**Kick-off: tracked fire and reconnaissance robot**

Our crews provide fire cover for refineries, tunnels and warehouses, and we build and maintain our own field equipment. They need a remote-controlled tracked robot with a water monitor and a camera head. It goes in ahead of people, looks round, measures gas and puts water on the fire.

We'll build 40 a year. This is a middle-priced product: cost counts, but not ahead of reliability. The work goes to our sheet-metal and machine shop. It has no budget for press or injection tools, and it can hob gear teeth only straight across.

**Getting there.** It must pass a 700 mm doorway and be no longer than 1,350 mm. It stays under 1,400 mm high with the monitor level, and under 170 kg for the van's winch. It clears 100 mm of rubble under its belly, climbs 30 degrees and drives at 1.2 m/s or more. The deck carries 1,000 N of kit.

**Water.** The hose arrives with a Storz 52-C coupling to DIN 14307. We want at least 400 l/min at 7 bar, and the waterway must hold a 16 bar test. The operator aims 140 degrees to either side, and from 40 degrees down to 80 up. He also sets jet or fog and shuts the water off from his desk. The supply carries grit. A broadside jet must not tip the robot on level ground.

**Seeing.** The main camera rides at least 1 m above the ground while driving and looks round independently of the jet. The driver must also find the way in smoke.

**Power and safety.** Our chargers are 48 V. It runs four hours at an average of 550 W, and gloved crews swap batteries without tools. It stops when the radio link is lost or when someone presses a button on the robot.

**Environment and upkeep.** Protection is IP65, against spray, mud and smoke, with radiant heat at throwing distance. Our mechanics must be able to tension the tracks from outside with hand tools.

## Design

## What the ramp and the jet ask

I budget 134 kg. The pieces as sized add up to about 154 kg, an estimate until one is weighed, so I size the drive for 154. On 30 degrees each track pulls 154 × 9.81 × 0.5 / 2 = 378 N. At the sprocket's 76.4 mm pitch radius that is 29 N m, or about 33 with rolling losses. With 100 kg on the deck it is about 55.

At 7 bar, water leaves at 37 m/s. With a discharge factor of 0.85 the nozzle's 240 mm² ring passes about 460 l/min, which pushes back with 7.7 kg/s × 37 m/s, near 290 N. I load the structure with 330 N.

## A barrel whose recoil turns nothing

The simple monitor puts its barrel beside the elevation swivel, at least 170 mm off the pan axis. At the required 400 l/min the recoil is about 250 N, so pan would fight 250 × 0.17 = 43 N m. Its drive gives 29.

I take the pipe out sideways, up through a return bend, and back through the elevation swivel. The barrel's line then crosses both axes, and the drives move only weight and friction. This costs one more stock bend and a short tube.

The hose enters low at the rear, 178 mm above the ground, so that a dragged hose has little leverage. A 60 × 3 mm pipe leads through the hull to the pedestal. At 16 bar its hoop stress is 1.6 × 54 / 6 = 14 MPa.

## Staying upright

The worst broadside jet points slightly down. Its lever about the outer wheel edge is √(0.895² + 0.279²) = 0.94 m, so full flow tips with 272 N m. The robot rights itself with 134 × 9.81 × 0.279 = 367 N m, or 421 at 154 kg.

A controller reads water pressure and inclination. It stops pan or closes the nozzle before the jet passes two thirds of the righting moment. At 154 kg that allows full flow at 7 bar. At 134 kg it allows about 260 N, still above 400 l/min.

## Eyes above the water

A fixed mast 1 m high would stand in the jet if it were ahead of the monitor, because the barrel lies at 895 mm. Behind it, the raised barrel would stand in the camera's view. The camera head therefore rides on a beam over the barrel, with its own pan and tilt. Each axis has a 1.6 N m servo through 24:48 gears, so 1.6 × 2 × 0.95 = 3 N m. A 3 kg head 30 mm out of balance needs 0.9. A slip ring carries video past the pan axis.

A thermal camera, a driving camera and the headlamps sit in the front brow, tipped 5 degrees down.

## Two equal swivels that hold themselves

Pan and elevation use the same swivel. A 50 mm bore spigot turns in two 65 × 85 × 10 bearings, driven by a worm and a 62-tooth bronze wheel. Spur gears would waste less torque but need a brake. The worm's 3.9 degree lead locks by itself.

The 2 N m gearmotor gives 2 × 62 × 0.24, just under 30 N m, at a friction of 0.2; I count on 29. Elevation is hardest at full depression. There the head asks 3 × 9.81 × 0.36 = 11 N m, and barrel, beam and nozzle about as much again, by estimate. The wheel is hobbed straight across, as the shop can, and run in with its worm.

The close bearing pair is the tight spot. In the pan swivel, 330 N × 0.256 m over 10 mm between centres gives 8.5 kN on each, against about 12 kN of static rating. At 7 bar the water adds 2 kN of thrust along the axis, so their life is to be tested.

## Jet, fog, shut and flush in 20 mm

A sleeve slides over a fixed baffle. Its bore is straight from seal to lip, so water pressure doesn't push it along. The last 6 mm close over a slim cone in 3 s, which limits the surge in the hose. Right back, the lip leaves the baffle and lets stones out.

The actuator sits 127 mm off the barrel's line. With 150 N of seal drag, a friction of 0.15 and guides 68 mm apart between centres at worst, it needs 150 / (1 − 0.3 × 127 / 68) = 340 N. It gives 600, and a knob turns it by hand.

## Fitting the drive between the tracks

Loaded, the ramp asks about 55 N m of each track. A 3.2 N m motor would be rated at 50 there, enough for short climbs only, so each brushless motor gives 4. A quarter more torque takes about a quarter more magnet length, 116 × 0.25 = 29 mm. I therefore allow 231 mm with brake and encoder instead of 202, and order to that limit. Two set crosswise take 462 mm before any reducer. Even a 700 mm robot on 140 mm tracks has at most 420 mm between them. The motors therefore lie lengthwise on 18:1 right-angle reducers.

They give 4 × 18 = 72 N m before losses, rated at 62 with 100 peak, and 1.33 m/s at 3,000 rpm. At that speed and 85% efficiency each draws 4 × 314 / (0.85 × 48) = 31 A, so it has a 40 A controller. Both together stay under the 80 A main fuse. The brakes hold 6 × 18 = 108 N m.

At peak torque the sprocket sees 1,310 N of pull plus 300 N of preload in each run. Acting 71 mm outside the outer bearing, that bends the 30 mm 42CrMo4 shaft to 51 MPa.

## Wheels that follow rubble

Wheels fixed to the frame would be simpler, but a brick under one would lift its neighbours. Each side has seven twin wheels: one on a sprung front arm, four on two bogies that rock 10 degrees, and two in the tension fork with the idler. An M12 screw moves the fork through 40 mm. An open spanner reaches it through a window, and two outside screws clamp it.

## One sheet hull, many turned parts

At 40 a year, laser, brake and lathe need no dedicated tools. The hull is welded 5052 sheet, mostly 3.04 and 4.76 mm, bent round inside radii of 4 and 7 mm. Frame plates are 6061, 6.35 mm thick. Most housings and waterway parts are turned or milled 6061.

The two pods over the gas detectors are sand-cast A356, with 4 mm walls and 3 degrees of draft. The radio's lid is PTFE, which lets its signal through.

The deck spans a 286 mm hatch. Taken as a square strip, 1,000 N bends 4.76 mm plate to 71,500 / 1,080 = 66 MPa, and 5052-H32 yields at about 160.

## Packs, switches and leads

Two 48 V, 30 Ah packs hold 2,880 Wh. They slide onto blind-mate sockets in bays over the tracks, each behind a rear door with one quarter-turn knob. The stop button lies in the feed of contactors and brakes, and lost radio drops the same contactors. Tracks, reducers, motors, packs, gearmotors, lip seals and bearings are bought.

A trunk cable lies in a loop on the deck and wraps round the pedestal as the monitor pans. The red video lead has its own free bight beside the radio box.

## Building and opening it

The hull is welded and coated first. Feed pipe, drive shafts with their reducers, track frames, tracks and motors follow, then electronics, doors, decks and monitor, with the camera head last. The front deck lifts off electronics and motors while the monitor stays in place.

## Against the brief

- **Doorway, length, height:** met. Width is 610 mm and length 1,211 mm over the rear video plug. Height is at most about 1,270 mm with the barrel level, and about 1,340 at the top of its swing.
- **Mass:** not shown yet. The estimate of 154 kg is only 16 under the winch's 170, so a full weight list must confirm it before release, and then the scales.
- **Rubble:** met, 112 mm under the tub's edges.
- **Speed:** met, 1.33 m/s.
- **30 degrees:** met by calculation, empty and loaded. Loaded it needs about 55 N m against 62 rated. Grip on wet ramps is to be tested.
- **Deck load:** met by calculation.
- **Coupling:** met, Storz 52-C.
- **Flow and 16 bar:** about 460 l/min by calculation; both to be tested.
- **Aim:** partly missed. The monitor turns 165 degrees each way, 45 down and 90 up. When it points ahead, though, the jet meets the robot's own beacons or deck from about 25 degrees down. To clear the deck at 40, the barrel would have to stand 635 × 0.84 − 394 = 139 mm higher, which breaks the height limit. Will the buyer accept 25 degrees over the bow, or must the monitor move forward, with a new layout of the deck and of the electronics under it?
- **Jet, fog and shut-off:** provided; spray pattern to be tested.
- **Tipping:** met by calculation.
- **Camera height:** met at 1.19 m with the barrel level. It drops to 0.95 m with the barrel fully lowered, the price of riding on it. While the tracks turn, the controller must therefore hold the barrel to 35 degrees down at most: 0.895 + 0.292 × 0.82 − 0.218 × 0.57 = 1.01 m. The model has no such limit yet.
- **Looking round:** partly missed. The head pans 170 degrees each way and tilts by itself, but it leans with the barrel. With the barrel more than 45 degrees up, it can't look level ahead. At 80 degrees the raised beam would block that view anyway, so more tilt is no cure: will the buyer accept the brow's driving camera for it?
- **Smoke and gas:** fitted; to be tested.
- **Run time:** met, 2,880 / 550 = 5.2 h.
- **Chargers:** met, the packs are 48 V.
- **Battery swap:** met without tools. The yellow video lead passes above the left door; hanging in front of it, it would have to be held aside at each swap.
- **Track tension:** met.
- **Stop functions and IP65:** to be tested.
- **Cost:** not costed.

There is no heat shield or self-protection spray, so nothing shows yet that it bears the radiant heat at throwing distance. The temperatures of cables, plastics and rubber there must be worked out, then tests must set the safe distance; if that is beyond the throw, it needs a shield. There is no inlet strainer either: grit relies on the flushing position, which passes stones of 5.5 mm and is to be tested. Larger ones call for a strainer. The lowered nozzle passes only about 11 mm over the radio's lid.

Open points, which the model that follows doesn't contain yet:

- **Holding up its release:** the buyer's answers on aim and on the view ahead, the controller's 35-degree limit while driving, the full weight list, and the temperatures under radiant heat.

design.py (build123d, millimetres) builds the pieces and their assembly, and ends with product, the parts list, where each made piece names the folder of its shop programs. Its other words: bodies: what moves as one, the first standing still; joins: how the copies of a body hold; joints: a tree, each at 0 in the pose drawn; stops: copies that meet at the end of a range; couples: gears, screws, belts and cables; springs: their two ends; cables: drawn only; order: each copy with the way it comes from, and how far; show: about six seconds of the product at work; carries: the load of its use; yearly: how many are made in a year; spec: the ratings, loads, sizes and flows of such a product; drives: what moves each axis; tools: tool points with their payload. Part 1 of 5:

FILE: design.py
"""Tracked fire and reconnaissance robot with a water monitor and a camera head. It drives toward -x; -y is its left side."""

import math
from collections import defaultdict
from contextlib import contextmanager
from functools import cache

from build123d import *


# ---------------------------------------------------------------- sizes
T1, T2, T3, T5, T6, T8, T10 = 1.52, 2.28, 3.04, 4.76, 6.35, 7.94, 9.53  # stock sheet and plate
TP = 3  # plastic sheet
BEND = {T1: 2, T2: 2.5, T3: 4, T5: 7}  # inside bend radius of each
PITCH = {3: 0.5, 4: 0.7, 5: 0.8, 6: 1.0, 8: 1.25, 10: 1.5, 12: 1.75}
CLEAR = {3: 3.4, 4: 4.5, 5: 5.5, 6: 6.6, 8: 9, 10: 11, 12: 13}
LEAD_IN, PRESS = 0.5, 0.02  # chamfer at a fit, and how much smaller than its bearing or pin a seat is

# Tracks and wheels; places are (x, z)
TRACK_Y, TRACK_WIDTH, CARCASS, TREAD = 235, 140, 12, 10
BLOCKS, BLOCK_ROOT, BLOCK_TOP, BLOCK_SLANT = 36, 48, 36, 30  # two staggered rows of slanted tread blocks
TOOTH_PITCH, TRACK_TEETH, TOOTH_ROOT, TOOTH_TIP, TOOTH_HIGH, TOOTH_LANE = 20, 126, 10.15, 6.5, 5, (13, 35)  # T20 to ISO 17396, in a lane on each side of the guide lugs
LUGS, LUG_WIDTH, LUG_HEIGHT = 63, 24, 16  # they guide, and drive nothing
DRUM_R, WHEEL_R, ROLLER_R, WHEEL_HALF, GROOVE_HALF, GROOVE_DEPTH = 70, 45, 38, 44, 14, 20
WHEEL_Z = TREAD + CARCASS + WHEEL_R
SPROCKET, IDLER, FRONT_WHEEL = (-500, 195), (495, TREAD + CARCASS + DRUM_R), (-410, WHEEL_Z)
SPROCKET_TEETH, SPROCKET_FACE, GAP_WIDE, GAP_DEEP, GAP_FLANK, GAP_ROOT = 24, 34, 11.2, 7, 12, 3  # the flanks lean as a tooth rolls in and out
PITCH_R = SPROCKET_TEETH * TOOTH_PITCH / math.tau  # where the track's cords lie
BOGIES, BOGIE_HALF, BOGIE_ROCK = ((-222, 95), (27, 95)), 60, 10
FRAME_NOSE, FRAME_DEEP, FRAME_SLOPE = (-540, 240), 68, 0.09  # a straight beam that falls with the track
HANGER_R, HANGER_LEG, HANGER_SHOULDER, HANGER_SCREW, HANGER_DOWEL, HANGER_TOP = 15, 36, 26, 62, 78, 86  # a bogie hangs between the beams; heights over its pivot
ARM_PIVOT, ARM_SWING, ARM_STOP, HORN = (-345, 125), 20, (-394, 183), (-369, 188)  # the horn leans forward, so its seat stays on the spring's axis
SPRING_D, SPRING_WIRE, SPRING_FITTED, SPRING_FREE, SPRING_COILS, SPRING_POCKET = 34, 5, 100, 115.5, 10.5, 4  # 21 N/mm; its 330 N hold the arm against 720 N of track pull
BAR_THICK, BAR_HIGH = 24, 40
SPRING_BAR = (HORN[0] + SPRING_FITTED + BAR_THICK - 2 * SPRING_POCKET, HORN[1])
ROLLERS, ROLLER_HALF = [(-155, 191), (84, 167)], 24  # they carry a slack top run clear of the bars
TENSION_BAR, FORK_BAR, FORK_POST, TAKE_UP = (140, 135), (225, 135), (283, 120), (-30, 10)
FORK_WHEELS, GUIDE_D = [(232, WHEEL_Z), (365, WHEEL_Z)], 17
GUARD_SCREW, GUARD_END, GUARD_LOW = (142, 96), 312, 48
SPANNER_WINDOW = (153, 173, 64, 164)  # an open spanner on the tension screw's nuts swings 60 degrees in it
CARRIER_HALF, FRAME_HALF, PIN_D = 46.8, 55, 20  # half the room between the plates of a bogie and of a frame
HANGERS, DOWELS = ([(x, z + up) for x, z in BOGIES] for up in (HANGER_SCREW, HANGER_DOWEL))
MOUNTS = [ARM_STOP, *HANGERS, TENSION_BAR]
FRAME_PINS = [ARM_STOP, ARM_PIVOT]

# Hull
TUB_Y, HULL_Y, BELLY_Z, NOSE_X, REAR_X, WALL_TOP = 155, 274, 115, -569, 460, 487
TUB_IN, WALL_IN, REAR_IN = TUB_Y - T5, HULL_Y - T3, REAR_X - T5
SPONSON_Z, SPONSON_SLOPE = 210, 5.9  # underside at the rear plate; it rises with the track
GLACIS_X, GLACIS_LEAN, WELD_LAND = -468, 27, 3
DECK_FRONT, DECK_REAR, DECK_Y = -475, REAR_X + WELD_LAND, HULL_Y + WELD_LAND
GASKET, GASKET_SHUT = 2.4, 1.6  # closed-cell EPDM; washers in its holes set the squeeze
FRAME_TOP = WALL_TOP + T8
DECK_UNDER = FRAME_TOP + GASKET_SHUT
DECK_Z = DECK_UNDER + T5
DECK_SEAM = 76  # the front deck lifts off the electronics and the motors, and the monitor stays
DECK_SCREWS = [(x, y) for x in (*range(-452, 65, 129), *range(88, 452, 121)) for y in (-264, 264)]
DECK_SCREWS += [(x, y) for x in (-452, 64, 447) for y in (-140, 0, 140)] + [(88, -140), (88, 140)]
HATCHES = [(-428, 54, -143, 143), (255, 435, -143, 143), (120, 235, 95, 143), (120, 235, -143, -95)]
HATCHES += [(*x, *y) for x in ((-428, 54), (102, 435)) for y in ((164, 250), (-250, -164))]
LEDGES, LEDGE_Y, LEDGE_Z = (-395, 20), 120, 300
MOUNT_HIGH = 20  # rubber mounts
SHELF_Z = LEDGE_Z + MOUNT_HIGH
PACK, PACK_Y, PACK_END, PACK_PLAY, PACK_GRIP = (370, 94, 170), 210, -58, 1, (30, 10)  # the grip: room for a gloved hand, and its bar
BAY_Y, BAY_Z = (PACK_Y - PACK[1] / 2 - PACK_PLAY, PACK_Y + PACK[1] / 2 + PACK_PLAY), (243, 417)  # sides and sill lie flush with the tray
TRAY_Z, TRAY_LIP, RAIL = 33, 22, (30, 12)  # the tray's floor over the sponson's underside; the rail that holds the pack down
SOCKET, SOCKET_Z, SOCKET_SCREWS, SOCKET_LEADS = (64, 56, 20), 40, [(-22, -12), (22, -12)], 14  # each pack plugs in as it slides home
SOCKET_PINS = [(-22, 8, 18), (22, 8, 18), (-8, 6, 12), (8, 6, 12)]  # place, diameter and length of its guides and contacts
DOOR_PAD = (16, 15, 313)  # diameter, thickness and height of the rubber pad that keeps the pack home
CORNER_SCREW = (402, 343)
CORNER_X, BLOCK_X, HINGE_Z, HINGE_HIGH, HINGE_THICK, HINGE_SCREWS, HINGE_SINK = (345, 455), (358, 458), (258, 428), 62, 26, (374, 422), 13
HINGE_X, HINGE_Y, HINGE_PIN = BLOCK_X[1] - HINGE_THICK / 2, HULL_Y + T5 + HINGE_THICK / 2, (10, 70)  # the door's knuckle lies between the two blocks
DOOR_Z, DOOR_HALF, KNUCKLE_HALF = sum(HINGE_Z) / 2, 114, (HINGE_Z[1] - HINGE_Z[0] - HINGE_HIGH) / 2 - 0.5
DOOR_THICK, DOOR_SEAL, DOOR_GAP = T5, 9.5, 6  # soft closed-cell EPDM, ASTM D1056 2A1, which one knob squeezes all round
DOOR_X, DOOR_IN, DOOR_OUT, DOOR_KNOB_Y, DOOR_KNOB_Z, STOP_PIN = REAR_X + DOOR_GAP, 124, HULL_Y + 2, 138, 380, 6
DOOR_EDGE = Vector(DOOR_X + DOOR_THICK - HINGE_X, DOOR_OUT - HINGE_Y)  # right open, this edge lies on the blocks
DOOR_SWING = round(180 - math.degrees(math.asin(HINGE_THICK / 2 / DOOR_EDGE.length) + math.atan2(DOOR_EDGE.Y, DOOR_EDGE.X)), 1)
DOOR_BAR, DOOR_BAR_Z = (80, 45), 335  # span and reach of the bar across each door
NICHE_X, NICHE_HALF, NICHE_Z = 400, 116, (250, 465)  # the switches stand back between the doors
FERRULE_D, LATCH_D, LATCH_LIP = 14, 18, 5  # the knob is captive in the door; a quarter turn draws its cross pin behind the lip of a closed socket
NOSE_SCREWS, FRONT_SCREWS = [(-505, 350), (-340, 372), (-365, 325)], [(-250, 375), (-290, 318), (-22, 378), (-22, 292)]
GILL_SCREWS, GILL_STAND = [(42, 280), (42, 412), (268, 268), (268, 412)], 18
SIDE_LAMP, TOW_Y, TOW_EYE = (-115, 450), 92, (484, 300)
BROW_HALF, BROW_Z, BROW_DIP = 236, (378, 459), 5  # its face aims the lamps and cameras a little below level
BROW_UNITS = {"Headlamp": [-196, 196], "Hull camera": [-50], "Thermal camera": [50]}
STEM_FLAT, PANEL_PLAY = 1, 0.3  # a flat on its stem keeps a panel part upright in its hole
REAR_UNITS = {"Stop button": (0, 425, 22), "Isolator": (0, 345, 22), "Charge socket": (-50, 290, 22), "Hull camera": (50, 290, 16), "Vent": (-60, 440, 12)}  # in the niche: y, z, thread
REAR_UNITS["Brake release"] = (60, 440, 16)
KEYED = {"Headlamp", "Hull camera", "Thermal camera", "Isolator", "Charge socket", "Brake release"}

# Track drive, from the robot's middle outward
SHAFT_D, HOUSING_D, HOUSING_Y, HOUSING_PCD, REDUCER_PCD, FLANGE_GASKET = 30, 86, (100, 184), 104, 74, 0.8
DRIVE_BEARINGS, DRUM_HUB, REDUCER_Y, MOTOR_X, MOTOR_PCD, REDUCTION = (104, 156), 26, 62.5, 85, 90, 18
CONTROLLER, CONTROLLER_EARS = (-105, 222), 68

# Waterway and monitor
MONITOR_X, MONITOR_Z, MONITOR_PAN, INLET_Z = 160, 895, 20, 178
PIPE_D, PIPE_WALL, PIPE_BEND, PIPE_PCD = 60, 3, 180, 84
PIPE_HUB, PIPE_SOCKET, PIPE_SLIP = 40, 26, 2  # the pipe slides in its flanges until it is tacked in the hull; the welds lie far from the seal bores
TUBE_D, TUBE_WALL, ELBOW_R, WATER_D, SEAL_BORE = 60.3, 2.8, 51, 50, 60  # 2 inch pipe, schedule 10
SWIVEL_LONG, SWIVEL_R, SWIVEL_PCD, SWIVEL_FACE, SWIVEL_TOP = 120, 63, 110, -70, -20
COVER_THICK, COVER_SEAL_Z = 5, -19
WEEP_D, WEEP_DROP = 4, 3.8  # what passes a swivel's O-ring runs out here, ahead of the bearings
PAN_RANGE, LIFT_RANGE, OVERRUN = (-165 - MONITOR_PAN, 165 - MONITOR_PAN), (-45, 90), 3  # pins in the worm wheel meet a lug on the cover just beyond each range
STOP_R, LUG_R, LUG_AT, LUG_HIGH = 39.5, (36.7, 44), -30, 8.5
LUG_HALF = 180 - (PAN_RANGE[1] - PAN_RANGE[0]) / 2 - OVERRUN - math.degrees(math.asin(STOP_PIN / 2 / STOP_R))
LIFT_OVERRUN = 1  # the lowered barrel is stopped before it meets the elbow or the pan motor
LIFT_SPREAD = (PAN_RANGE[1] - PAN_RANGE[0] - LIFT_RANGE[1] + LIFT_RANGE[0]) / 2 + OVERRUN - LIFT_OVERRUN
STOP_PINS = {"pan": [polar(STOP_R, LUG_AT + 180 - sum(PAN_RANGE) / 2)], "elevation": [polar(STOP_R, LUG_AT + 180 + sum(LIFT_RANGE) / 2 + way * LIFT_SPREAD) for way in (-1, 1)]}
WORM_MODULE, WORM_TEETH, WORM_PITCH_D, WORM_Z, WORM_FACE, WORM_MOTOR_EARS = 1.5, 62, 22, -38, 60, 25.5
WORM_LEAD = math.pi * WORM_MODULE
WORM_HELIX = round(math.degrees(math.atan(WORM_MODULE / WORM_PITCH_D)), 1)
WORM_Y = round((WORM_MODULE * WORM_TEETH / math.cos(math.radians(WORM_HELIX)) + WORM_PITCH_D) / 2, 1)
RISER_HIGH = 45
PAN_Z, PAN_CLOCK = MONITOR_Z - 3 * ELBOW_R - RISER_HIGH, -55
PEDESTAL_HIGH, PEDESTAL_PCD = round(PAN_Z + SWIVEL_FACE - DECK_Z, 2), 144
GAUGE_ANGLE, GAUGE_PORT, GAUGE_TUBE, GAUGE_LEGS, GAUGE_BEND, GAUGE_RISE = 218, 23, (14, 9), (45, 33), 40, 12  # the gauge turns with the monitor, on a stalk that rises so many degrees
SENSOR_ANGLE, SENSOR_PORT, SENSOR_LONG, SENSOR_SEAT = 75, 70, 56, (23, 2)  # the pressure transmitter, and the spot face that it seals on
# Along the barrel, ahead of the elevation axis
BARREL, BARREL_D, NOZZLE_END, SLEEVE, SHOULDER = (69, 188), 76, 292, (214, 327), 286
FLUSH, FOG, JET, SHUT = -12, -6, 2, 8  # the sleeve's settings
COLLAR, COLLAR_R, GUIDE_R, GUIDE_RING = (204, 224), 51, 32.5, (280.3, 290)  # the sleeve slides on PTFE at both ends, 78 to 98 mm apart
ARM_AT, ARM_PCD, SLEEVE_R, BARREL_LOCKS = SHOULDER - T10, 94, (41, 54), (BARREL[0] + 9, BARREL[1] - 9)
SADDLES, SADDLE_THICK, SADDLE_TOP, PINCH_Z = (120, 178), 18, 62, -53
BEAM, BEAM_Z, BEAM_R, BEAM_NOSE, BEAM_FOOT, LID_Z = (107, 262), 141, (32, 38), 12, 109.5, 165  # a round body that tapers to the rear; its lid lies on a flat
BEAM_ROOM, BEAM_FLOOR, ROD_Z, KNOB_Z, PROBE = (138, 240, -20, 20, 10), 120, 127, 154, (-19, 128)
CORD, CORD_GROOVE, CORD_DEPTH = 1.5, (1, 3), 1.2  # O-ring cord under the lids, and how far its groove lies from the room
LID_SEAT, LID_SCREWS = 5, [(-r, side * y) for r, y in ((123, 11), (248, 13)) for side in (-1, 1)]
BOX_TURN, BOX_X, BOX_Y, BOX_Z, BOX_WALL, BOX_FLOOR = -20, (54, 116), (-144, -44), (-134, -14), 6, 4  # the control box is turned toward the left side
BOX_SCREWS = [(-70, -118), (-70, -30)]
BOX_LID_SCREWS = [(y, z) for y in (BOX_Y[0] + 6, BOX_Y[1] - 6) for z in (BOX_Z[0] + 6, BOX_Z[1] - 6)]
BOX_GLANDS, BOX_INLET = (-78, -108), -108

# Camera head: x is its line of sight, y its tilt axis
HEAD_AT, HEAD_Z, HEAD_PAN, YOKE_Z = 218, 292, -40, 213
YOKE_HALF, YOKE_ARM, YOKE_BASE, YOKE_R, YOKE_CORNER, YOKE_EDGE = 53.5, 13, 11, 25, 30, 4
PAN_TEETH, SERVO_HOLES, SERVO_GAP, HEX = (48, 24), [(-29, -9), (-29, 9)], 17, 8  # pan and tilt have the same gears and the same motor
SERVO, SLIP_RING, STAY_SCREWS, ROOF_SCREWS = (-36, 14, 15, 26), (12.5, 20, 5), (-4.5, 4.5), (-12, 6)  # ends, half width and depth; case, length and core
GEAR_CENTRES = sum(PAN_TEETH) / 2
PINION_AT = HEAD_AT - GEAR_CENTRES
HEAD_X, HEAD_HALF, HEAD_BACK, HEAD_SIDE = (-52, 30), 52, 38, 10  # the back is rounded so far
HEAD_SECTION, FACE_SECTION = (HEAD_HALF, -58, 48, 74, 44), (45, -46, 42, 50, 42)  # half width; the underside and the top, each with its radius
FACE_RIM, FACE_LONG, FACE_SEAT, VISOR = 3, 18, 6, (38, 42, 70, 16)  # the visor's radii, half angle and length
FACE_SCREWS = [(y, z) for y in (-14, 14) for z in (-49, 62)]
ZOOM_SCREWS, LENS_PCD, TRUNNION_PCD, SPINDLE_PCD = [(0, -12), (0, 12)], 56, 33, 34

# On the deck; places are (x, y)
PODS, POD_STRAP, POD_FEET = [(-310, -195), (-310, 195)], (-30, 20), 66
BEACONS, BEACON_HIGH = [(-415, -80), (-415, 80)], 70
ANTENNAS = [(125, 215), (385, 215)]
HANDLE_SPAN, HANDLE_HIGH, HANDLE_D, HANDLE_BEND = 120, 46, 12, 18
LIFT_BAR, LIFT_BAR_EDGE = (150, 20, 28), 4  # length, width and height of the low red bar
GRAB_HANDLES, LIFT_HANDLES = [(-80, -115), (-80, 115)], [(260, -190), (260, 190)]
TRUNK_GLAND, DECK_GLANDS = (190, -115), {"pan": (264, -45), "video": (264, -100), "radio supply": (420, -185), "pressure": (194, 123)}
STAND_X, STAND_HALF, STAND_HIGH, STAND_SCREWS = (275, 535), 100, 25, [(x, y) for x in (300, 415) for y in (-116, 116)]  # the lowered nozzle passes over the radio's lid
RADIO_X, RADIO_HALF, RADIO_HIGH, RADIO_MOUNTS = 430, (136, 111), 62, [(x, y) for x in (-105, 85) for y in (-72, 72)]
RADIO_Z, RADIO_RIM = DECK_Z + STAND_HIGH + MOUNT_HIGH, 18
RADIO_LID_SCREWS = [(x * (RADIO_HALF[0] - 12), y * (RADIO_HALF[1] - 11)) for x in (-1, 0, 1) for y in (-1, 1)]
RADIO_GLANDS, RADIO_GLAND_Z = [(-1, 78), (1, 48), (1, 78)], 22  # end, y

# On the electronics plate: x, y, length, width, height
UNITS = {"Computer": (-325, -55, 150, 105, 52), "Network switch": (-335, 55, 100, 70, 28), "Control radio": (-235, 72, 60, 80, 22),
         "Converter 24 V": (-150, -85, 130, 65, 32), "Converter 12 V": (-150, -8, 130, 65, 32), "Main fuses": (-5, 75, 80, 28, 30),
         "Branch fuses": (-25, -112, 60, 28, 30), "Minus bar": (-25, 112, 60, 28, 24), "Battery combiner": (-3, 35, 90, 44, 30), "Inclinometer": (-335, 112, 60, 28, 20)}
CONTACTORS, UNIT_INSET = [(-12, -70), (-12, -18)], 14
BOARD, BOARD_SIZE, BOARD_STAND = (-130, 82), (120, 80, 1.6), 10
BOARD_HOLES = [(x * (BOARD_SIZE[0] / 2 - 5), y * (BOARD_SIZE[1] / 2 - 5)) for x in (-1, 1) for y in (-1, 1)]
BOARD_LOADS, PLUG_ROW, PLUG_PITCH = ("headlamp", "beacon", "side lamp", "brake", "controller", "contactor"), 34, 12
PLUGS = {f"{side} {load}": ((k - 3.5) * PLUG_PITCH, s * PLUG_ROW) for k, load in enumerate(BOARD_LOADS) for side, s in (("left", -1), ("right", 1))}
PLUGS |= {"monitor": (37, -PLUG_ROW + 1), "pan": (37, PLUG_ROW - 1), "supply": (53, -18), "stop": (53, 14), "computer": (-54, -20), "radio": (-54, -7), "inclinometer": (-54, 7), "pressure": (-54, 20)}

X, Y, Z = Vector(1, 0, 0), Vector(0, 1, 0), Vector(0, 0, 1)
BASE = (Align.CENTER, Align.CENTER, Align.MIN)
UNDER = (Align.CENTER, Align.CENTER, Align.MAX)


# ---------------------------------------------------------------- sketching aids
def polar(r, angle):
    return r * math.cos(math.radians(angle)), r * math.sin(math.radians(angle))


def turned(x, y, angle):
    return polar(math.hypot(x, y), math.degrees(math.atan2(y, x)) + angle)


def circle_of(pcd, count, start=45):
    """The places of a bolt circle."""
    return [polar(pcd / 2, start + 360 * k / count) for k in range(count)]


def along(point, way, x=None):
    """A place whose z points that way."""
    way = Vector(way)
    return Location(Plane(point, x_dir=x or (Y if abs(way.normalized().X) > 0.9 else X - way * (way.X / way.length**2)), z_dir=way))


def outline(corners):
    """A face through corners (x, y) or (x, y, radius)."""
    points, arcs = [Vector(c[0], c[1]) for c in corners], []
    for k, corner in enumerate(corners):
        here = points[k]
        back, on = (points[k - 1] - here).normalized(), (points[(k + 1) % len(points)] - here).normalized()
        half, radius = math.acos(back.dot(on)) / 2, corner[2] if len(corner) > 2 else 0
        leg = radius / math.tan(half)
        arcs.append((here + back * leg, here + (back + on).normalized() * (radius / math.sin(half) - radius) if radius else None, here + on * leg))
    edges = []
    for (start, middle, end), following in zip(arcs, arcs[1:] + arcs[:1]):
        if middle is not None:
            edges.append(Edge.make_three_point_arc(start, middle, end))
        if (following[0] - end).length > 1e-6:
            edges.append(Edge.make_line(end, following[0]))
    return Face(Wire(edges))


def panel(x0, x1, y0, y1, radius=0):
    return outline([(x0, y0, radius), (x1, y0, radius), (x1, y1, radius), (x0, y1, radius)])


def both_sides(half):
    """The corners of a shape that is the same on both sides of x = 0."""
    return [*half, *((-c[0], *c[1:]) for c in half[::-1])]


def strip(path, t):
    """The section of a bent sheet; the metal lies left of the path."""
    points, near, far = [Vector(*p) for p in path], [], []
    ways = [(b - a).normalized() for a, b in zip(points, points[1:])]
    for point, a, b in zip(points, ways[:1] + ways, ways + ways[-1:]):
        other, turn = point + Z.cross(a + b) * (t / (1 + a.dot(b))), a.cross(b).Z
        radii = (0, 0) if abs(turn) < 1e-9 else (BEND[t] + t, BEND[t]) if turn > 0 else (BEND[t], BEND[t] + t)
        near.append((point.X, point.Y, radii[0]))
        far.append((other.X, other.Y, radii[1]))
    return outline(near + far[::-1])


def contour(profile):
    """The corners (radius, z) of a turned piece; a third number chamfers that corner."""
    corners = []
    for k, (r, z, *size) in enumerate(profile):
        for r1, z1, *_ in (profile[k - 1], profile[(k + 1) % len(profile)]) if size else ():
            share = size[0] / math.hypot(r1 - r, z1 - z)
            corners.append((r + (r1 - r) * share, z + (z1 - z) * share))
        corners += [] if size else [(r, z)]
    return corners


def half_section(profile):
    return Plane.XZ * Face(Wire.make_polygon(contour(profile)))


def sleeve_profile(bore, d, z0, z1, edge=LEAD_IN):
    return [(bore / 2, z0, edge), (d / 2, z0, edge), (d / 2, z1, edge), (bore / 2, z1, edge)]


def ring_groove(r, z0, z1, depth=2.3):
    """The groove of an O-ring in a shaft of radius r; the usual depth takes a 3 mm cord."""
    return [(r, z0), (r - depth, z0), (r - depth, z1), (r, z1)]


def grown(room, by):
    """A rounded rectangle (x0, x1, y0, y1, radius), larger all round."""
    x0, x1, y0, y1, radius = room
    return panel(x0 - by, x1 + by, y0 - by, y1 + by, radius + by)


def cord_groove(plane, room):
    """In the rim of the part at hand, round its room; room(by) is that outline, larger by so much."""
    extrude(plane * room(CORD_GROOVE[1]).cut(room(CORD_GROOVE[0])), CORD_DEPTH, dir=-plane.z_dir, mode=Mode.SUBTRACT)


def gear_outline(module, teeth, helix=0, backlash=0.12):
    """Involute teeth of 20 degrees, the first on +x."""
    pitch = module * teeth / 2 / math.cos(math.radians(helix))
    base = pitch * math.cos(math.atan(math.tan(math.radians(20)) / math.cos(math.radians(helix))))
    roll = lambda r: math.tan(math.acos(min(base / r, 1))) - math.acos(min(base / r, 1))
    half = lambda r: math.degrees(math.pi / 2 / teeth - backlash / 2 / pitch + roll(pitch) - roll(r))
    root, tip, edges = pitch - 1.25 * module, pitch + module, []
    for k in range(teeth):
        at = lambda r, side, k=k: polar(r, 360 * k / teeth + side * half(r))
        edges += [Edge.make_three_point_arc(at(root, -1), at(pitch, -1), at(tip, -1)), Edge.make_line(at(tip, -1), at(tip, 1)),
                  Edge.make_three_point_arc(at(tip, 1), at(pitch, 1), at(root, 1)), Edge.make_line(at(root, 1), at(root, -1, k + 1))]
    return Face(Wire(edges))


def pierce(points, d):
    """Round holes in the sketch at hand."""
    with Locations(*points):
        Circle(d / 2, mode=Mode.SUBTRACT)


def panel_holes(points, d, keyed=True, mode=Mode.SUBTRACT):
    """Plain holes for the stems of panel parts in the sketch at hand; a keyed one has its flat toward +x."""
    hole = Face(Wire.make_circle((d + PANEL_PLAY) / 2))
    with Locations(*points):
        add(hole.cut(panel((d + PANEL_PLAY) / 2 - STEM_FLAT, d, -d, d)) if keyed else hole, mode=mode)


def holes(spots, d, depth):
    """Holes in the part at hand, each down from its place."""
    with Locations(*spots):
        Cylinder(d / 2, depth, align=UNDER, mode=Mode.SUBTRACT)


def tapped(spots, d, depth):
    """Blind threads, drilled three pitches deeper."""
    holes(spots, d, depth)
    holes(spots, round(d - PITCH[d], 1), depth + 3 * PITCH[d])


def on_face(points, z, way=1):
    return [along((x, y, z), Z * way) for x, y in points]


def keyway(bore, width, depth, z0, z1):
    """A hub's keyway, on +x."""
    extrude(Pos(0, 0, z0) * panel(0, bore / 2 + depth, -width / 2, width / 2), z1 - z0, dir=Z, mode=Mode.SUBTRACT)


def key_seat(d, width, depth, length, z):
    """A shaft's keyseat, on +x."""
    extrude(Plane.YZ.offset(d / 2 - depth) * panel(-width / 2, width / 2, z - length / 2, z + length / 2, width / 2), depth + 1, dir=X, mode=Mode.SUBTRACT)


def glacis_x(z):
    return GLACIS_X - (WALL_TOP - z) * math.tan(math.radians(GLACIS_LEAN))


SPONSON = Pos(REAR_X, 0, SPONSON_Z) * Rot(0, SPONSON_SLOPE, 0)
GLACIS_TOP = WALL_TOP - T5 * math.sin(math.radians(GLACIS_LEAN))
GLACIS = along((glacis_x(GLACIS_TOP), 0, GLACIS_TOP), (-polar(1, GLACIS_LEAN)[0], 0, polar(1, GLACIS_LEAN)[1]), Y)  # its y runs down the plate
BROW_FOOT, BROW_ROOT = ((glacis_x(z) - T5 / math.cos(math.radians(GLACIS_LEAN)), z) for z in BROW_Z)  # where its inside meets the glacis
BROW_NOSE = (BROW_FOOT[0] - (BROW_Z[1] - BROW_Z[0]) * math.tan(math.radians(BROW_DIP)), BROW_Z[1])
BROW = along(((BROW_FOOT[0] + BROW_NOSE[0]) / 2, 0, sum(BROW_Z) / 2), (-polar(1, BROW_DIP)[0], 0, -polar(1, BROW_DIP)[1]), Y) * Pos(0, 0, T3)  # the middle of its face


# ---------------------------------------------------------------- hull (some flat plates lie about their middle plane, others on one face)
@cache
def make_tub_side():
    front, low = NOSE_X - WELD_LAND, BELLY_Z - WELD_LAND
    knee = WALL_TOP - (GLACIS_X - front) / math.tan(math.radians(GLACIS_LEAN))
    with BuildPart() as part:
        with BuildSketch():
            add(outline([(REAR_IN, low), (REAR_IN, WALL_TOP), (GLACIS_X, WALL_TOP), (front, knee), (front, low + 42, 10), (front + 42, low, 10)]))
            for window in (-420, -200, 325, 462), (-170, 50, 312, 462), (80, 420, 272, 462):  # cable ways to the side bays
                add(panel(*window, 25), mode=Mode.SUBTRACT)
            pierce([SPROCKET], HOUSING_D + 0.4)
            pierce([(SPROCKET[0] + x, SPROCKET[1] + z) for x, z in circle_of(HOUSING_PCD, 6, 30)], CLEAR[8])
            pierce(MOUNTS, CLEAR[10])
            pierce([(CONTROLLER[0] + x, CONTROLLER[1]) for x in (-CONTROLLER_EARS, CONTROLLER_EARS)], 6.4)  # clinch nuts M5
        extrude(amount=T5 / 2, both=True)
    return part.part


@cache
def make_mount_pad():
    """Spreads the moment of a track frame's mount over the tub's side."""
    with BuildPart() as part:
        with BuildSketch():
            add(panel(-30, 30, -16, 64, 10))
            pierce([(0, 0)], CLEAR[10])
        extrude(amount=T6 / 2, both=True)
    return part.part


@cache
def make_belly():
    top = WALL_TOP - (GLACIS_X - NOSE_X) / math.tan(math.radians(GLACIS_LEAN))
    with BuildPart() as part:
        with BuildSketch(Plane.XZ):
            add(strip([(NOSE_X, top), (NOSE_X, BELLY_Z + 41), (NOSE_X + 41, BELLY_Z), (REAR_IN, BELLY_Z)], T3))
        extrude(amount=TUB_IN, both=True)
    return part.part


@cache
def make_right_sponson():
    """Floor and outer wall of the bay over a track; both butt on the glacis."""
    rise, lean = BEND[T3] + T3, math.radians(GLACIS_LEAN - SPONSON_SLOPE)
    foot = lambda s: (SPONSON * Pos(s, 0, rise)).position
    nose = lambda up: (glacis_x(SPONSON_Z) - REAR_X) * math.cos(math.radians(GLACIS_LEAN)) / math.cos(lean) + up * math.tan(lean)
    rear, front = -6, nose(rise)
    with BuildPart() as part:
        extrude(SPONSON * (Plane.YZ.offset(rear) * strip([(TUB_Y, 0), (HULL_Y, 0), (HULL_Y, rise)], T3)), rear - front, dir=foot(front) - foot(rear))
        with BuildSketch(Plane(SPONSON)):
            add(panel(nose(T3), front, TUB_Y, HULL_Y - rise))
        extrude(amount=T3)
        with BuildSketch(Plane.XZ.offset(-HULL_Y)):
            add(outline([(foot(front).X, foot(front).Z), (foot(rear).X, foot(rear).Z), (REAR_IN, foot(rear).Z + 8), (REAR_IN, WALL_TOP), (GLACIS_X, WALL_TOP)]))
            pierce(NOSE_SCREWS + FRONT_SCREWS, 6.4)  # clinch nuts M5
            pierce(GILL_SCREWS, 7.1)  # clinch standoffs M5
            pierce([(x, z) for x in HINGE_SCREWS for z in HINGE_Z], CLEAR[6])
            pierce([CORNER_SCREW], CLEAR[8])
            panel_holes([SIDE_LAMP], 12)
        extrude(amount=T3)
    return part.part


@cache
def make_left_sponson():
    return mirror(make_right_sponson(), Plane.XZ)


@cache
def make_glacis():
    with BuildPart() as part:
        with BuildSketch():
            add(outline(both_sides([(HULL_Y, 0), (HULL_Y, 194, 3), (TUB_Y + WELD_LAND, 194, 4), (TUB_Y + WELD_LAND, 232, 3)])))
            for y0, y1 in (10 - BROW_HALF, -TUB_Y - 10), (10 - TUB_IN, TUB_IN - 10), (TUB_Y + 10, BROW_HALF - 10):  # behind the brow
                add(panel(y0, y1, 42, 106, 10), mode=Mode.SUBTRACT)
        extrude(amount=T5)
    return part.part


@cache
def make_brow():
    with BuildPart() as part:
        extrude(Plane.XZ * strip([BROW_FOOT, BROW_NOSE, BROW_ROOT], T3), BROW_HALF, dir=Y, both=True)
        with BuildSketch(Plane(BROW)):
            panel_holes([(y, 0) for spots in BROW_UNITS.values() for y in spots], 16, mode=Mode.ADD)
        extrude(amount=-T3, mode=Mode.SUBTRACT)
    return part.part


@cache
def make_brow_cheek():
    with BuildPart() as part:
        with BuildSketch():
            add(outline([(*BROW_FOOT, 0.5), (*BROW_ROOT, 0.5), (*BROW_NOSE, BEND[T3])]))
        extrude(amount=T3 / 2, both=True)
    return part.part


@cache
def make_rear_plate():
    with BuildPart() as part:
        with BuildSketch():
            tub, low = TUB_Y + WELD_LAND, SPONSON_Z - 5
            add(outline(both_sides([(tub, BELLY_Z - WELD_LAND, 4), (tub, low, 4), (DECK_Y, low, 8), (DECK_Y, WALL_TOP)])))
            for side in -1, 1:
                add(panel(side * BAY_Y[0], side * BAY_Y[1], *BAY_Z, 6), mode=Mode.SUBTRACT)
            pierce([(0, INLET_Z)], SEAL_BORE + 4)  # wide, so that the feed pipe's flange lands where it will
            pierce([(y, INLET_Z + z) for y, z in circle_of(PIPE_PCD, 4)], CLEAR[8])
            pierce([(-DOOR_KNOB_Y, DOOR_KNOB_Z), (DOOR_KNOB_Y, DOOR_KNOB_Z)], LATCH_D)
            add(panel(-NICHE_HALF, NICHE_HALF, *NICHE_Z, 3), mode=Mode.SUBTRACT)
        extrude(amount=T5)
    return part.part


@cache
def make_niche():
    """Floor, back and roof of the recess between the doors."""
    low, high = NICHE_Z
    with BuildPart() as part:
        extrude(Plane.XZ * strip([(REAR_IN, low), (NICHE_X, low), (NICHE_X, high), (REAR_IN, high)], T3), NICHE_HALF + T3, dir=Y, both=True)
        with BuildSketch(Plane.YZ.offset(NICHE_X)):
            for name, (y, z, d) in REAR_UNITS.items():  # the stop button's is 22.3, to IEC 60947-5-1
                panel_holes([(y, z)], d, name in KEYED, Mode.ADD)
        extrude(amount=-T3, mode=Mode.SUBTRACT)
    return part.part


@cache
def make_niche_cheek():
    low, high = NICHE_Z
    with BuildPart() as part:
        with BuildSketch():
            add(outline([(REAR_IN, low, 0.5), (REAR_IN, high, 0.5), (NICHE_X, high, BEND[T3]), (NICHE_X, low, BEND[T3])]))
        extrude(amount=T3 / 2, both=True)
    return part.part


@cache
def make_tow_bracket():
    """Stands on the niche's floor and hooks over its sill."""
    (x, z), sill = TOW_EYE, NICHE_Z[0]
    with BuildPart() as part:
        with BuildSketch():
            add(outline([(NICHE_X + 24, sill, 1), (REAR_X, sill), (REAR_X, sill - 22, 1), (REAR_X + 10, sill - 22, 4), (x + 22, z - 12, 20), (x + 22, z + 22, 20), (x - 18, z + 22, 20), (NICHE_X + 24, sill + 10, 4)]))
            pierce([TOW_EYE], 22)
        extrude(amount=T10 / 2, both=True)
    return part.part


def battery_channel(wide, lip, z):
    """Lips up, from the socket's bracket to the rear plate; in the sponson's frame, with the top of its floor at z."""
    front, bend = PACK_END - PACK[0] - SOCKET[2], z + BEND[T2] + 1
    rear = lambda z: (REAR_IN - REAR_X) / math.cos(math.radians(SPONSON_SLOPE)) - z * math.tan(math.radians(SPONSON_SLOPE))
    with BuildPart() as part:
        extrude(Plane.YZ.offset(front) * strip([(wide / 2, z + lip), (wide / 2, z), (-wide / 2, z), (-wide / 2, z + lip)], T2), rear(bend) - front, dir=X)
        extrude(Plane.XZ * outline([(rear(bend), bend), (rear(bend), z + lip), (rear(z + lip), z + lip)]), wide, dir=Y, both=True, mode=Mode.SUBTRACT)
    return part.part


RAIL_Z = TRAY_Z + PACK[2] + PACK_PLAY + T2


@cache
def make_battery_tray():
    """Leads the pack to its socket, within the reach of the guide pins."""
    return battery_channel(PACK[1] + 2 * PACK_PLAY, TRAY_LIP, TRAY_Z)


@cache
def make_battery_rail():
    return battery_channel(*RAIL, RAIL_Z)


@cache
def make_socket_bracket():
    """Stands across the ends of tray and rail; its origin is the socket's middle."""
    floor, wide, top = -SOCKET_Z, PACK[1] / 2 + 5, RAIL_Z + RAIL[1] - TRAY_Z - SOCKET_Z
    with BuildPart() as part:
        with BuildSketch():
            add(outline(both_sides([(40, floor + T3 - TRAY_Z), (wide, floor - 8, 6), (wide, floor + TRAY_LIP + 4, 6), (20, 100, 20), (20, top + 3, 4)])))
            add(panel(-17, 17, SOCKET_LEADS - 9, SOCKET_LEADS + 9, 8), mode=Mode.SUBTRACT)
            add(outline(both_sides([(20, 38, 6), (8, 100, 6)])), mode=Mode.SUBTRACT)
            pierce(SOCKET_SCREWS, CLEAR[4])
        extrude(amount=T5)
    return part.part


@cache
def make_ledge():
    with BuildPart() as part:
        with BuildSketch(Plane.YZ):
            add(strip([(0, -40), (0, 0), (-46, 0)], T5))
        extrude(amount=18, both=True)
        holes([Pos(0, LEDGE_Y - TUB_IN, 0)], 8.7, T5)  # clinch nut M6
    return part.part


PEDESTAL_SCREWS = [(MONITOR_X + x, y) for x, y in circle_of(PEDESTAL_PCD, 4)]
RISER_SCREWS = [(MONITOR_X + x, y) for x, y in circle_of(PIPE_PCD, 4)]


@cache
def make_deck_frame():
    with BuildPart() as part:
        with BuildSketch():
            add(panel(DECK_FRONT, DECK_REAR, -DECK_Y, DECK_Y, 6))
            for hatch in HATCHES:
                add(panel(*hatch, 12), mode=Mode.SUBTRACT)
            pierce(DECK_SCREWS, 6)
            pierce(PEDESTAL_SCREWS, 8)
            pierce([(MONITOR_X, 0)], SEAL_BORE + 1)
        extrude(amount=T8)
        with Locations(*on_face(RISER_SCREWS, T8)):
            CounterSinkHole(CLEAR[6] / 2, 6.8, counter_sink_angle=90)
    return part.part


@cache
def make_deck_gasket():
    with BuildPart() as part:
        with BuildSketch():
            add(panel(DECK_FRONT + 1, DECK_REAR - 1, 1 - DECK_Y, DECK_Y - 1, 6))
            for hatch in HATCHES:
                add(panel(*hatch, 12), mode=Mode.SUBTRACT)
            pierce(DECK_SCREWS, 12.4)
            pierce(PEDESTAL_SCREWS, 16.4)
            pierce([(MONITOR_X, 0)], SEAL_BORE + 1)
        extrude(amount=GASKET)
    return part.part


def handle_feet(handles):
    return [(x + dx, y) for x, y in handles for dx in (-HANDLE_SPAN / 2, HANDLE_SPAN / 2)]


FRONT_DECK_SCREWS, REAR_DECK_SCREWS = [spot for spot in DECK_SCREWS if spot[0] < DECK_SEAM], [spot for spot in DECK_SCREWS if spot[0] > DECK_SEAM]
STRAP_SCREWS = [(x + POD_STRAP[0], y + dy) for x, y in PODS for dy in (-POD_FEET, POD_FEET)]
DETECTOR, DETECTOR_X, POD_GLAND_X = (110, 56, 42), -25, 62
DETECTOR_SCREWS = [(x + DETECTOR_X + dx, y) for x, y in PODS for dx in (UNIT_INSET - DETECTOR[0] / 2, DETECTOR[0] / 2 - UNIT_INSET)]
POD_GLANDS = [(x + POD_GLAND_X, y) for x, y in PODS]


@cache
def make_front_deck():
    with BuildPart() as part:
        with BuildSketch():
            add(panel(DECK_FRONT, DECK_SEAM - 0.5, -DECK_Y, DECK_Y, 6))
            pierce(FRONT_DECK_SCREWS + handle_feet(GRAB_HANDLES), CLEAR[6])
            pierce(STRAP_SCREWS, 5)
            pierce(DETECTOR_SCREWS, CLEAR[4])
            pierce(BEACONS, 16)
            pierce(POD_GLANDS, 12)
        extrude(amount=T5)
    return part.part


@cache
def make_rear_deck():
    with BuildPart() as part:
        with BuildSketch():
            add(panel(DECK_SEAM + 0.5, DECK_REAR, -DECK_Y, DECK_Y, 6))
            pierce(REAR_DECK_SCREWS + handle_feet(LIFT_HANDLES), CLEAR[6])
            pierce(PEDESTAL_SCREWS, CLEAR[8])
            pierce([(MONITOR_X, 0)], SEAL_BORE + 1)
            pierce(STAND_SCREWS, 8.7)  # clinch nuts M6
            pierce([TRUNK_GLAND], 16)
            pierce([*ANTENNAS, *DECK_GLANDS.values()], 12)
        extrude(amount=T5)
    return part.part


@cache
def make_nose_panel():
    with BuildPart() as part:
        with BuildSketch():
            add(outline([(-564, 333, 5), (-530, 316, 5), (-348, 298, 3), (-268, 394, 3), (-498, 394, 12)]))
            pierce(NOSE_SCREWS, CLEAR[5])
        extrude(amount=T3 / 2, both=True)
    return part.part


@cache
def make_front_panel():
    with BuildPart() as part:
        with BuildSketch():
            add(outline([(-344, 297, 3), (-2, 263, 4), (-2, 402, 4), (-263, 394, 3)]))
            pierce(FRONT_SCREWS, CLEAR[5])
        extrude(amount=T3 / 2, both=True)
    return part.part


@cache
def make_right_gill_panel():
    """Stands off the wall, and leans back to it at the top."""
    face, front, rear, low, crease, flange = WALL_IN + GILL_STAND + T2, 6, 320, 238, 442, (266, 430)
    start = front + BEND[T2] + T2 + 2
    with BuildPart() as part:
        extrude(Plane.YZ.offset(start) * strip([(face, low), (face, crease), (DECK_Y + 1, WALL_TOP - 2)], T2), rear - start, dir=X)
        extrude(Pos(0, 0, flange[0]) * strip([(start, face), (front, face), (front, HULL_Y + 1)], T2), flange[1] - flange[0], dir=Z)
        with BuildSketch(Plane.XZ.offset(-face)):
            add(outline([(front, low), (rear, low), (front, low + 12)]))
            for z0, z1 in (372, 428), (262, 326):  # finger notches
                add(outline([(rear + 1, z0 - 4), (rear + 1, z1 + 4), (294, z1 - 8, 5), (294, z0 + 8, 5)]))
            for a, b in ((160, 380), (270, 348)), ((160, 298), (222, 264)):  # gills
                SlotCenterPoint(((a[0] + b[0]) / 2, (a[1] + b[1]) / 2), b, 7)
            with Locations(*GILL_SCREWS):
                Circle(CLEAR[5] / 2)
        extrude(amount=T2, mode=Mode.SUBTRACT)
    return part.part


@cache
def make_left_gill_panel():
    return mirror(make_right_gill_panel(), Plane.XZ)


@cache
def make_corner_plate():
    with BuildPart() as part:
        with BuildSketch():
            (x0, x1), z0, z1 = CORNER_X, HINGE_Z[0] - HINGE_HIGH / 2, HINGE_Z[1] + HINGE_HIGH / 2
            add(outline([(x0, z0, 5), (x1, z0, 5), (x1, z1, 5), (x0, z1, 5), (x0, DOOR_Z + 56, 5), (x0 + 32, DOOR_Z + 36, 10), (x0 + 32, DOOR_Z - 36, 10), (x0, DOOR_Z - 56, 5)]))
            pierce([(x, z) for x in HINGE_SCREWS for z in HINGE_Z], CLEAR[6])
            pierce([CORNER_SCREW], CLEAR[8])
        extrude(amount=T5 / 2, both=True)
    return part.part


@cache
def make_backing_plate():
    with BuildPart() as part:
        with BuildSketch():
            add(panel(CORNER_X[0] + 5, CORNER_X[1] - 10, HINGE_Z[0] - 12, HINGE_Z[1] + 12, 6))
            add(panel(CORNER_X[0] + 18, CORNER_X[1] - 23, HINGE_Z[0] + 14, CORNER_SCREW[1] - 16, 8), mode=Mode.SUBTRACT)
            add(panel(CORNER_X[0] + 18, CORNER_X[1] - 23, CORNER_SCREW[1] + 16, HINGE_Z[1] - 14, 8), mode=Mode.SUBTRACT)
            pierce([(x, z) for x in HINGE_SCREWS for z in HINGE_Z], 6)
            pierce([CORNER_SCREW], 8)
        extrude(amount=T10 / 2, both=True)
    return part.part


BLOCK_EDGE, BLOCK_POCKET = 5, 20


@cache
def make_hinge_block():
    """A corner guard that also holds the door's pin, which stands on z; -y is the outer face."""
    half, (front, rear), screws = HINGE_THICK / 2, (x - HINGE_X for x in BLOCK_X), [x - HINGE_X for x in HINGE_SCREWS]
    with BuildPart() as part:
        extrude(Plane.XZ * panel(front, rear, -HINGE_HIGH / 2, HINGE_HIGH / 2, 6), half, dir=Y, both=True)
        fillet(part.edges().group_by(Axis.Y)[0], BLOCK_EDGE)
        extrude(Plane.XZ.offset(-half) * panel(screws[0] + 9, screws[1] - 9, 5 - HINGE_HIGH / 2, HINGE_HIGH / 2 - 5, 7), BLOCK_POCKET, dir=-Y, mode=Mode.SUBTRACT)
        holes([Pos(0, 0, HINGE_HIGH / 2)], HINGE_PIN[0] - PRESS, HINGE_HIGH)
        seats = [along((x, -half, 0), -Y) for x in screws]
        holes(seats, CLEAR[6], HINGE_THICK)
        holes(seats, 11, HINGE_SINK)
    return part.part


DOOR_BAR_FEET = [PACK_Y - DOOR_BAR[0] / 2, PACK_Y + DOOR_BAR[0] / 2]


@cache
def make_right_battery_door():
    """The hinge is on z, the free edge toward -y; two ears reach forward between the blocks."""
    (face, edge, _), ear, neck = DOOR_EDGE, 9.5, KNUCKLE_HALF - BEND[DOOR_THICK] - DOOR_THICK
    with BuildPart() as part:
        with BuildSketch(Plane.YZ.offset(face - DOOR_THICK)):
            add(panel(DOOR_IN - HINGE_Y, edge, -DOOR_HALF, DOOR_HALF, 6))
            add(panel(edge, -ear, -neck, neck))
            pierce([(DOOR_KNOB_Y - HINGE_Y, DOOR_KNOB_Z - DOOR_Z)], FERRULE_D)
            pierce([(y - HINGE_Y, DOOR_BAR_Z - DOOR_Z) for y in DOOR_BAR_FEET], CLEAR[6])
        extrude(amount=DOOR_THICK)
        extrude(Plane.XZ * strip([(0, -KNUCKLE_HALF), (face, -KNUCKLE_HALF), (face, KNUCKLE_HALF), (0, KNUCKLE_HALF)], DOOR_THICK), ear, dir=Y, both=True)
        with BuildSketch(Plane.XY.offset(KNUCKLE_HALF - DOOR_THICK), Plane.XY.offset(-KNUCKLE_HALF)):
            Circle(ear)
        extrude(amount=DOOR_THICK)
        holes([Pos(0, 0, KNUCKLE_HALF)], HINGE_PIN[0] + 0.3, 2 * KNUCKLE_HALF)
    return part.part


@cache
def make_left_battery_door():
    return mirror(make_right_battery_door(), Plane.XZ)


@cache
def make_door_seal():
    with BuildPart() as part:
        with BuildSketch():
            add(panel(BAY_Y[0] - 11, BAY_Y[1] + 11, BAY_Z[0] - 11, BAY_Z[1] + 11, 10))
            add(panel(*BAY_Y, *BAY_Z, 6), mode=Mode.SUBTRACT)
        extrude(amount=DOOR_SEAL / 2, both=True)
    return part.part


def unit_screws(length):
    return [(UNIT_INSET - length / 2, 0), (length / 2 - UNIT_INSET, 0)]


CONTACTOR_LONG = 64
SHELF_SCREWS = [(x + dx, y) for x, y, length, *_ in [*UNITS.values(), *((x, y, CONTACTOR_LONG) for x, y in CONTACTORS)] for dx, _ in unit_screws(length)]
SHELF_MOUNTS = [(x, y) for x in LEDGES for y in (-LEDGE_Y, LEDGE_Y)]
BOARD_POSTS = [(BOARD[0] + x, BOARD[1] + y) for x, y in BOARD_HOLES]


@cache
def make_electronics_plate():
    with BuildPart() as part:
        with BuildSketch():
            add(panel(-420, 48, -132, 132, 10))
            pierce(SHELF_MOUNTS, CLEAR[6])
            pierce(SHELF_SCREWS, CLEAR[4])
            add(panel(BOARD[0] - 44, BOARD[0] + 44, BOARD[1] - 32, BOARD[1] + 32, 10), mode=Mode.SUBTRACT)
            pierce(BOARD_POSTS, 4.2)  # clinch standoffs M3
        extrude(amount=T3)
    return part.part


@cache
def make_controller_board():
    with BuildPart() as part:
        with BuildSketch():
            RectangleRounded(*BOARD_SIZE[:2], 3)
            pierce(BOARD_HOLES, 3.2)
        extrude(amount=BOARD_SIZE[2])
    return part.part


# ---------------------------------------------------------------- running gear
def under_beam(x, radius):
    return x, FRAME_NOSE[1] - FRAME_SLOPE * (x - FRAME_NOSE[0]) - FRAME_DEEP, radius


def over_beam(x, radius):
    return x, FRAME_NOSE[1] - FRAME_SLOPE * (x - FRAME_NOSE[0]), radius


def frame_plate(nose, radius):
    """In the sketch at hand: the beam, a tab for the arm, the guide of the fork, and their holes."""
    x, z = ARM_PIVOT
    add(outline([over_beam(nose, radius), under_beam(nose, radius), under_beam(x - 28, 8), (x - 14, z - 16, 12), (x + 14, z - 16, 12), under_beam(x + 28, 8), under_beam(126, 12),
                 (138, GUARD_LOW + 2, 12), (188, GUARD_LOW + 2, 8), (188, 79, 6), (GUARD_END, 79, 6), (GUARD_END, 152, 6), (236, 154, 20), over_beam(204, 20)]))
    pierce([*FRAME_PINS, *HANGERS, *ROLLERS, SPRING_BAR, TENSION_BAR], CLEAR[10])
    pierce(DOWELS, STOP_PIN + 0.1)
    horn_slot()


def horn_slot():
    """Room for the screw of the arm's spring seat."""
    horn = Vector(*HORN) - Vector(*ARM_PIVOT)
    rest = math.degrees(math.atan2(horn.Y, horn.X))
    SlotArc(Pos(*ARM_PIVOT) * Edge.make_circle(horn.length, start_angle=rest - ARM_SWING, end_angle=rest), 19, mode=Mode.SUBTRACT)


def take_up_slots(d=10):
    for x, z in FORK_BAR, FORK_POST:
        with Locations((x + sum(TAKE_UP) / 2, z)):
            SlotCenterToCenter(TAKE_UP[1] - TAKE_UP[0], d + 0.2, mode=Mode.SUBTRACT)


@cache
def make_outer_frame_plate():
    with BuildPart() as part:
        with BuildSketch():
            frame_plate(FRAME_NOSE[0], 32)
            pierce([SPROCKET], 30)
            pierce([GUARD_SCREW], 6)
            add(panel(*SPANNER_WINDOW, 4), mode=Mode.SUBTRACT)
            take_up_slots()
        extrude(amount=T6 / 2, both=True)
    return part.part

@cache
def make_inner_frame_plate():
    with BuildPart() as part:
        with BuildSketch():
            frame_plate(-420, 14)
            add(panel(152, 174, 66, 108, 8), mode=Mode.SUBTRACT)
            add(outline([(-128, 186, 8), (-128, 152, 8), (-6, 141, 8), (-6, 175, 8)]), mode=Mode.SUBTRACT)
            take_up_slots(GUIDE_D)
        extrude(amount=T6 / 2, both=True)
    return part.part


@cache
def make_track_guard():
    with BuildPart() as part:
        with BuildSketch():
            add(outline([(122, 152, 6), (122, 62, 6), (138, GUARD_LOW, 10), (GUARD_END, GUARD_LOW, 4), (GUARD_END, 152, 4)]))
            pierce([TENSION_BAR], CLEAR[10])
            pierce([GUARD_SCREW], CLEAR[6])
            add(panel(*SPANNER_WINDOW, 4), mode=Mode.SUBTRACT)
            take_up_slots()
        extrude(amount=T3 / 2, both=True)
    return part.part


@cache
def make_fork_plate():
    with BuildPart() as part:
        with BuildSketch():
            x, z = IDLER
            add(outline([(204, 154, 8), (204, GUARD_LOW, 16), (x + 48, z - 46, 46), (x + 48, z + 48, 46), (GUARD_END, 142, 30), (250, 154, 30)]))
            pierce([FORK_BAR, FORK_POST, *FORK_WHEELS, IDLER], CLEAR[10])
            add(panel(254, GUARD_END - 14, 62, 100, 12), mode=Mode.SUBTRACT)
        extrude(amount=T8 / 2, both=True)
    return part.part


BUSH_D = 23


def stop_slot(radius, start, sweep):
    """A curved slot whose ends meet a frame pin."""
    SlotArc(Edge.make_circle(radius, start_angle=start, end_angle=start + sweep), PIN_D + 0.2, mode=Mode.SUBTRACT)


@cache
def make_bogie_plate():
    """At each end of its rock, one slope of its roof meets the hanger's shoulder."""
    z, crown, eave = WHEEL_Z - BOGIES[0][1], HANGER_SHOULDER - 0.4, 30
    slope = math.radians(BOGIE_ROCK) + math.atan2(HANGER_R, HANGER_SHOULDER) - math.acos(crown / math.hypot(HANGER_R, HANGER_SHOULDER))
    roof = lambda x: (crown - x * math.sin(slope)) / math.cos(slope)
    with BuildPart() as part:
        with BuildSketch():
            add(outline([*both_sides([(eave, roof(eave), 12), (BOGIE_HALF + 40, z, 20), (BOGIE_HALF + 4, z - 28, 24), (22, z - 8, 30)]), (0, roof(0), crown)]))
            pierce([(0, 0)], BUSH_D)
            pierce([(-BOGIE_HALF, z), (BOGIE_HALF, z)], CLEAR[10])
        extrude(amount=T6 / 2, both=True)
    return part.part


HANGER_HALF, DOWEL_DEEP = CARRIER_HALF - 0.2, 12
HANGER_ARCH = both_sides([(HANGER_LEG, -HANGER_R - 1), (HANGER_LEG, HANGER_SHOULDER + 4, 20), (27, HANGER_SCREW - 10, 20), (27, HANGER_TOP - 15, 12)])


@cache
def make_bogie_hanger():
    """An arch between the beams; its legs reach down between the bogie's plates. The pivot is on z, and y is up."""
    with BuildPart() as part:
        with BuildSketch():
            add(outline(both_sides([(HANGER_R, -HANGER_R, HANGER_R), (HANGER_R, HANGER_TOP)])))
            pierce([(0, 0)], PIN_D)
        extrude(amount=FRAME_HALF, both=True)
        extrude(Plane.ZY * outline(HANGER_ARCH), HANGER_R, both=True, mode=Mode.SUBTRACT)
        for end in -1, 1:
            extrude(Pos(0, 0, end * HANGER_HALF) * panel(-HANGER_R, HANGER_R, -HANGER_R, HANGER_SHOULDER), FRAME_HALF, dir=Z * end, mode=Mode.SUBTRACT)
            tapped(on_face([(0, HANGER_SCREW)], end * FRAME_HALF, end), 10, END_THREAD)
            holes(on_face([(0, HANGER_DOWEL)], end * FRAME_HALF, end), STOP_PIN - PRESS, DOWEL_DEEP + 2)
    return part.part


@cache
def make_arm_plate():
    wheel, stop, horn = (Vector(*p) - Vector(*ARM_PIVOT) for p in (FRONT_WHEEL, ARM_STOP, HORN))
    with BuildPart() as part:
        with BuildSketch():
            add(outline([(22, -12, 18), (17, 92, 14), (-52, 86, 30), (-94, 32, 20), (-34, 6, 10), (wheel.X - 28, wheel.Y + 2, 17), (wheel.X + 2, wheel.Y - 28, 17)]))
            pierce([(0, 0)], BUSH_D)
            pierce([wheel, horn], CLEAR[10])
            stop_slot(stop.length, math.degrees(math.atan2(stop.Y, stop.X)), ARM_SWING)
        extrude(amount=T6 / 2, both=True)
    return part.part


FRAME_PIN = [(0, -FRAME_HALF), (PIN_D / 2 - 0.02, -FRAME_HALF, LEAD_IN), (PIN_D / 2 - 0.02, FRAME_HALF, LEAD_IN), (0, FRAME_HALF)]
SEAT = WHEEL_HALF - 12  # where a 6004 bearing stops
AXLE = [(0, -CARRIER_HALF), (10, -CARRIER_HALF, LEAD_IN), (10, -SEAT), (12, -SEAT), (12, SEAT), (10, SEAT), (10, CARRIER_HALF, LEAD_IN), (0, CARRIER_HALF)]
WHEEL_SPACER = sleeve_profile(20.1, 26, 0, CARRIER_HALF - WHEEL_HALF, 0.3)
FRAME_SPACER = sleeve_profile(CLEAR[10], 34, 0, round(TRACK_Y - FRAME_HALF - T6 - TUB_Y, 2))
END_THREAD = 20
IDLER_DISH, DISH_DEPTH, IDLER_HOLES = (26, 63), 26, circle_of(74, 8, 0)
WHEEL_DISH = (25, 41)
GUIDE_LONG, GUIDE_FLANGE = 7.2, 3  # longer than the frame's plate and its play
GUIDE_SLEEVE = [(5.1, 0, 0.3), (GUIDE_D / 2, 0, 0.3), (GUIDE_D / 2, GUIDE_LONG), (12, GUIDE_LONG), (12, GUIDE_LONG + GUIDE_FLANGE, 0.3), (5.1, GUIDE_LONG + GUIDE_FLANGE, 0.3)]


def twin_wheel(r, bore, half=WHEEL_HALF):
    """Two rims, with room for the track's lugs between them."""
    groove = [(r, -GROOVE_HALF), (r - GROOVE_DEPTH, -GROOVE_HALF), (r - GROOVE_DEPTH, GROOVE_HALF), (r, GROOVE_HALF)]
    return [(r, -half, 2), *groove, (r, half, 2), *bore]


def dish(inner, outer):
    """Hollows both faces of the wheel at hand."""
    for end in -1, 1:
        revolve(half_section([(inner, end * WHEEL_HALF), (inner, end * (WHEEL_HALF - DISH_DEPTH)), (outer, end * (WHEEL_HALF - DISH_DEPTH)), (outer, end * WHEEL_HALF)]), mode=Mode.SUBTRACT)


WHEEL_SEAT = (42 - PRESS) / 2  # two 6004
BEARING_BORE = [(WHEEL_SEAT, WHEEL_HALF, LEAD_IN), (WHEEL_SEAT, SEAT), (19, SEAT), (19, -SEAT), (WHEEL_SEAT, -SEAT), (WHEEL_SEAT, -WHEEL_HALF, LEAD_IN)]
ROAD_WHEEL, IDLER_WHEEL = twin_wheel(WHEEL_R, BEARING_BORE), twin_wheel(DRUM_R, BEARING_BORE)
ROLLER_HUB = CARRIER_HALF + T6  # as wide as a bogie, and on the same bushes
RETURN_ROLLER = twin_wheel(ROLLER_R, [(14, ROLLER_HALF), (14, ROLLER_HUB, LEAD_IN), (BUSH_D / 2, ROLLER_HUB, LEAD_IN), (BUSH_D / 2, -ROLLER_HUB, LEAD_IN), (14, -ROLLER_HUB, LEAD_IN), (14, -ROLLER_HALF)], ROLLER_HALF)


@cache
def make_frame_pin():
    with BuildPart() as part:
        revolve(half_section(FRAME_PIN))
        tapped([along((0, 0, end * FRAME_HALF), Z * end) for end in (-1, 1)], 10, END_THREAD)
    return part.part


@cache
def make_axle():
    with BuildPart() as part:
        revolve(half_section(AXLE))
        tapped([along((0, 0, end * CARRIER_HALF), Z * end) for end in (-1, 1)], 10, END_THREAD)
    return part.part


@cache
def make_wheel_spacer():
    with BuildPart() as part:
        revolve(half_section(WHEEL_SPACER))
    return part.part


@cache
def make_frame_spacer():
    with BuildPart() as part:
        revolve(half_section(FRAME_SPACER))
    return part.part


@cache
def make_guide_sleeve():
    """Screwed tight to the fork, it slides in the inner frame plate: nothing on the hull's side is slackened to tension the track."""
    with BuildPart() as part:
        revolve(half_section(GUIDE_SLEEVE))
    return part.part


@cache
def make_road_wheel():
    with BuildPart() as part:
        revolve(half_section(ROAD_WHEEL))
        dish(*WHEEL_DISH)
    return part.part
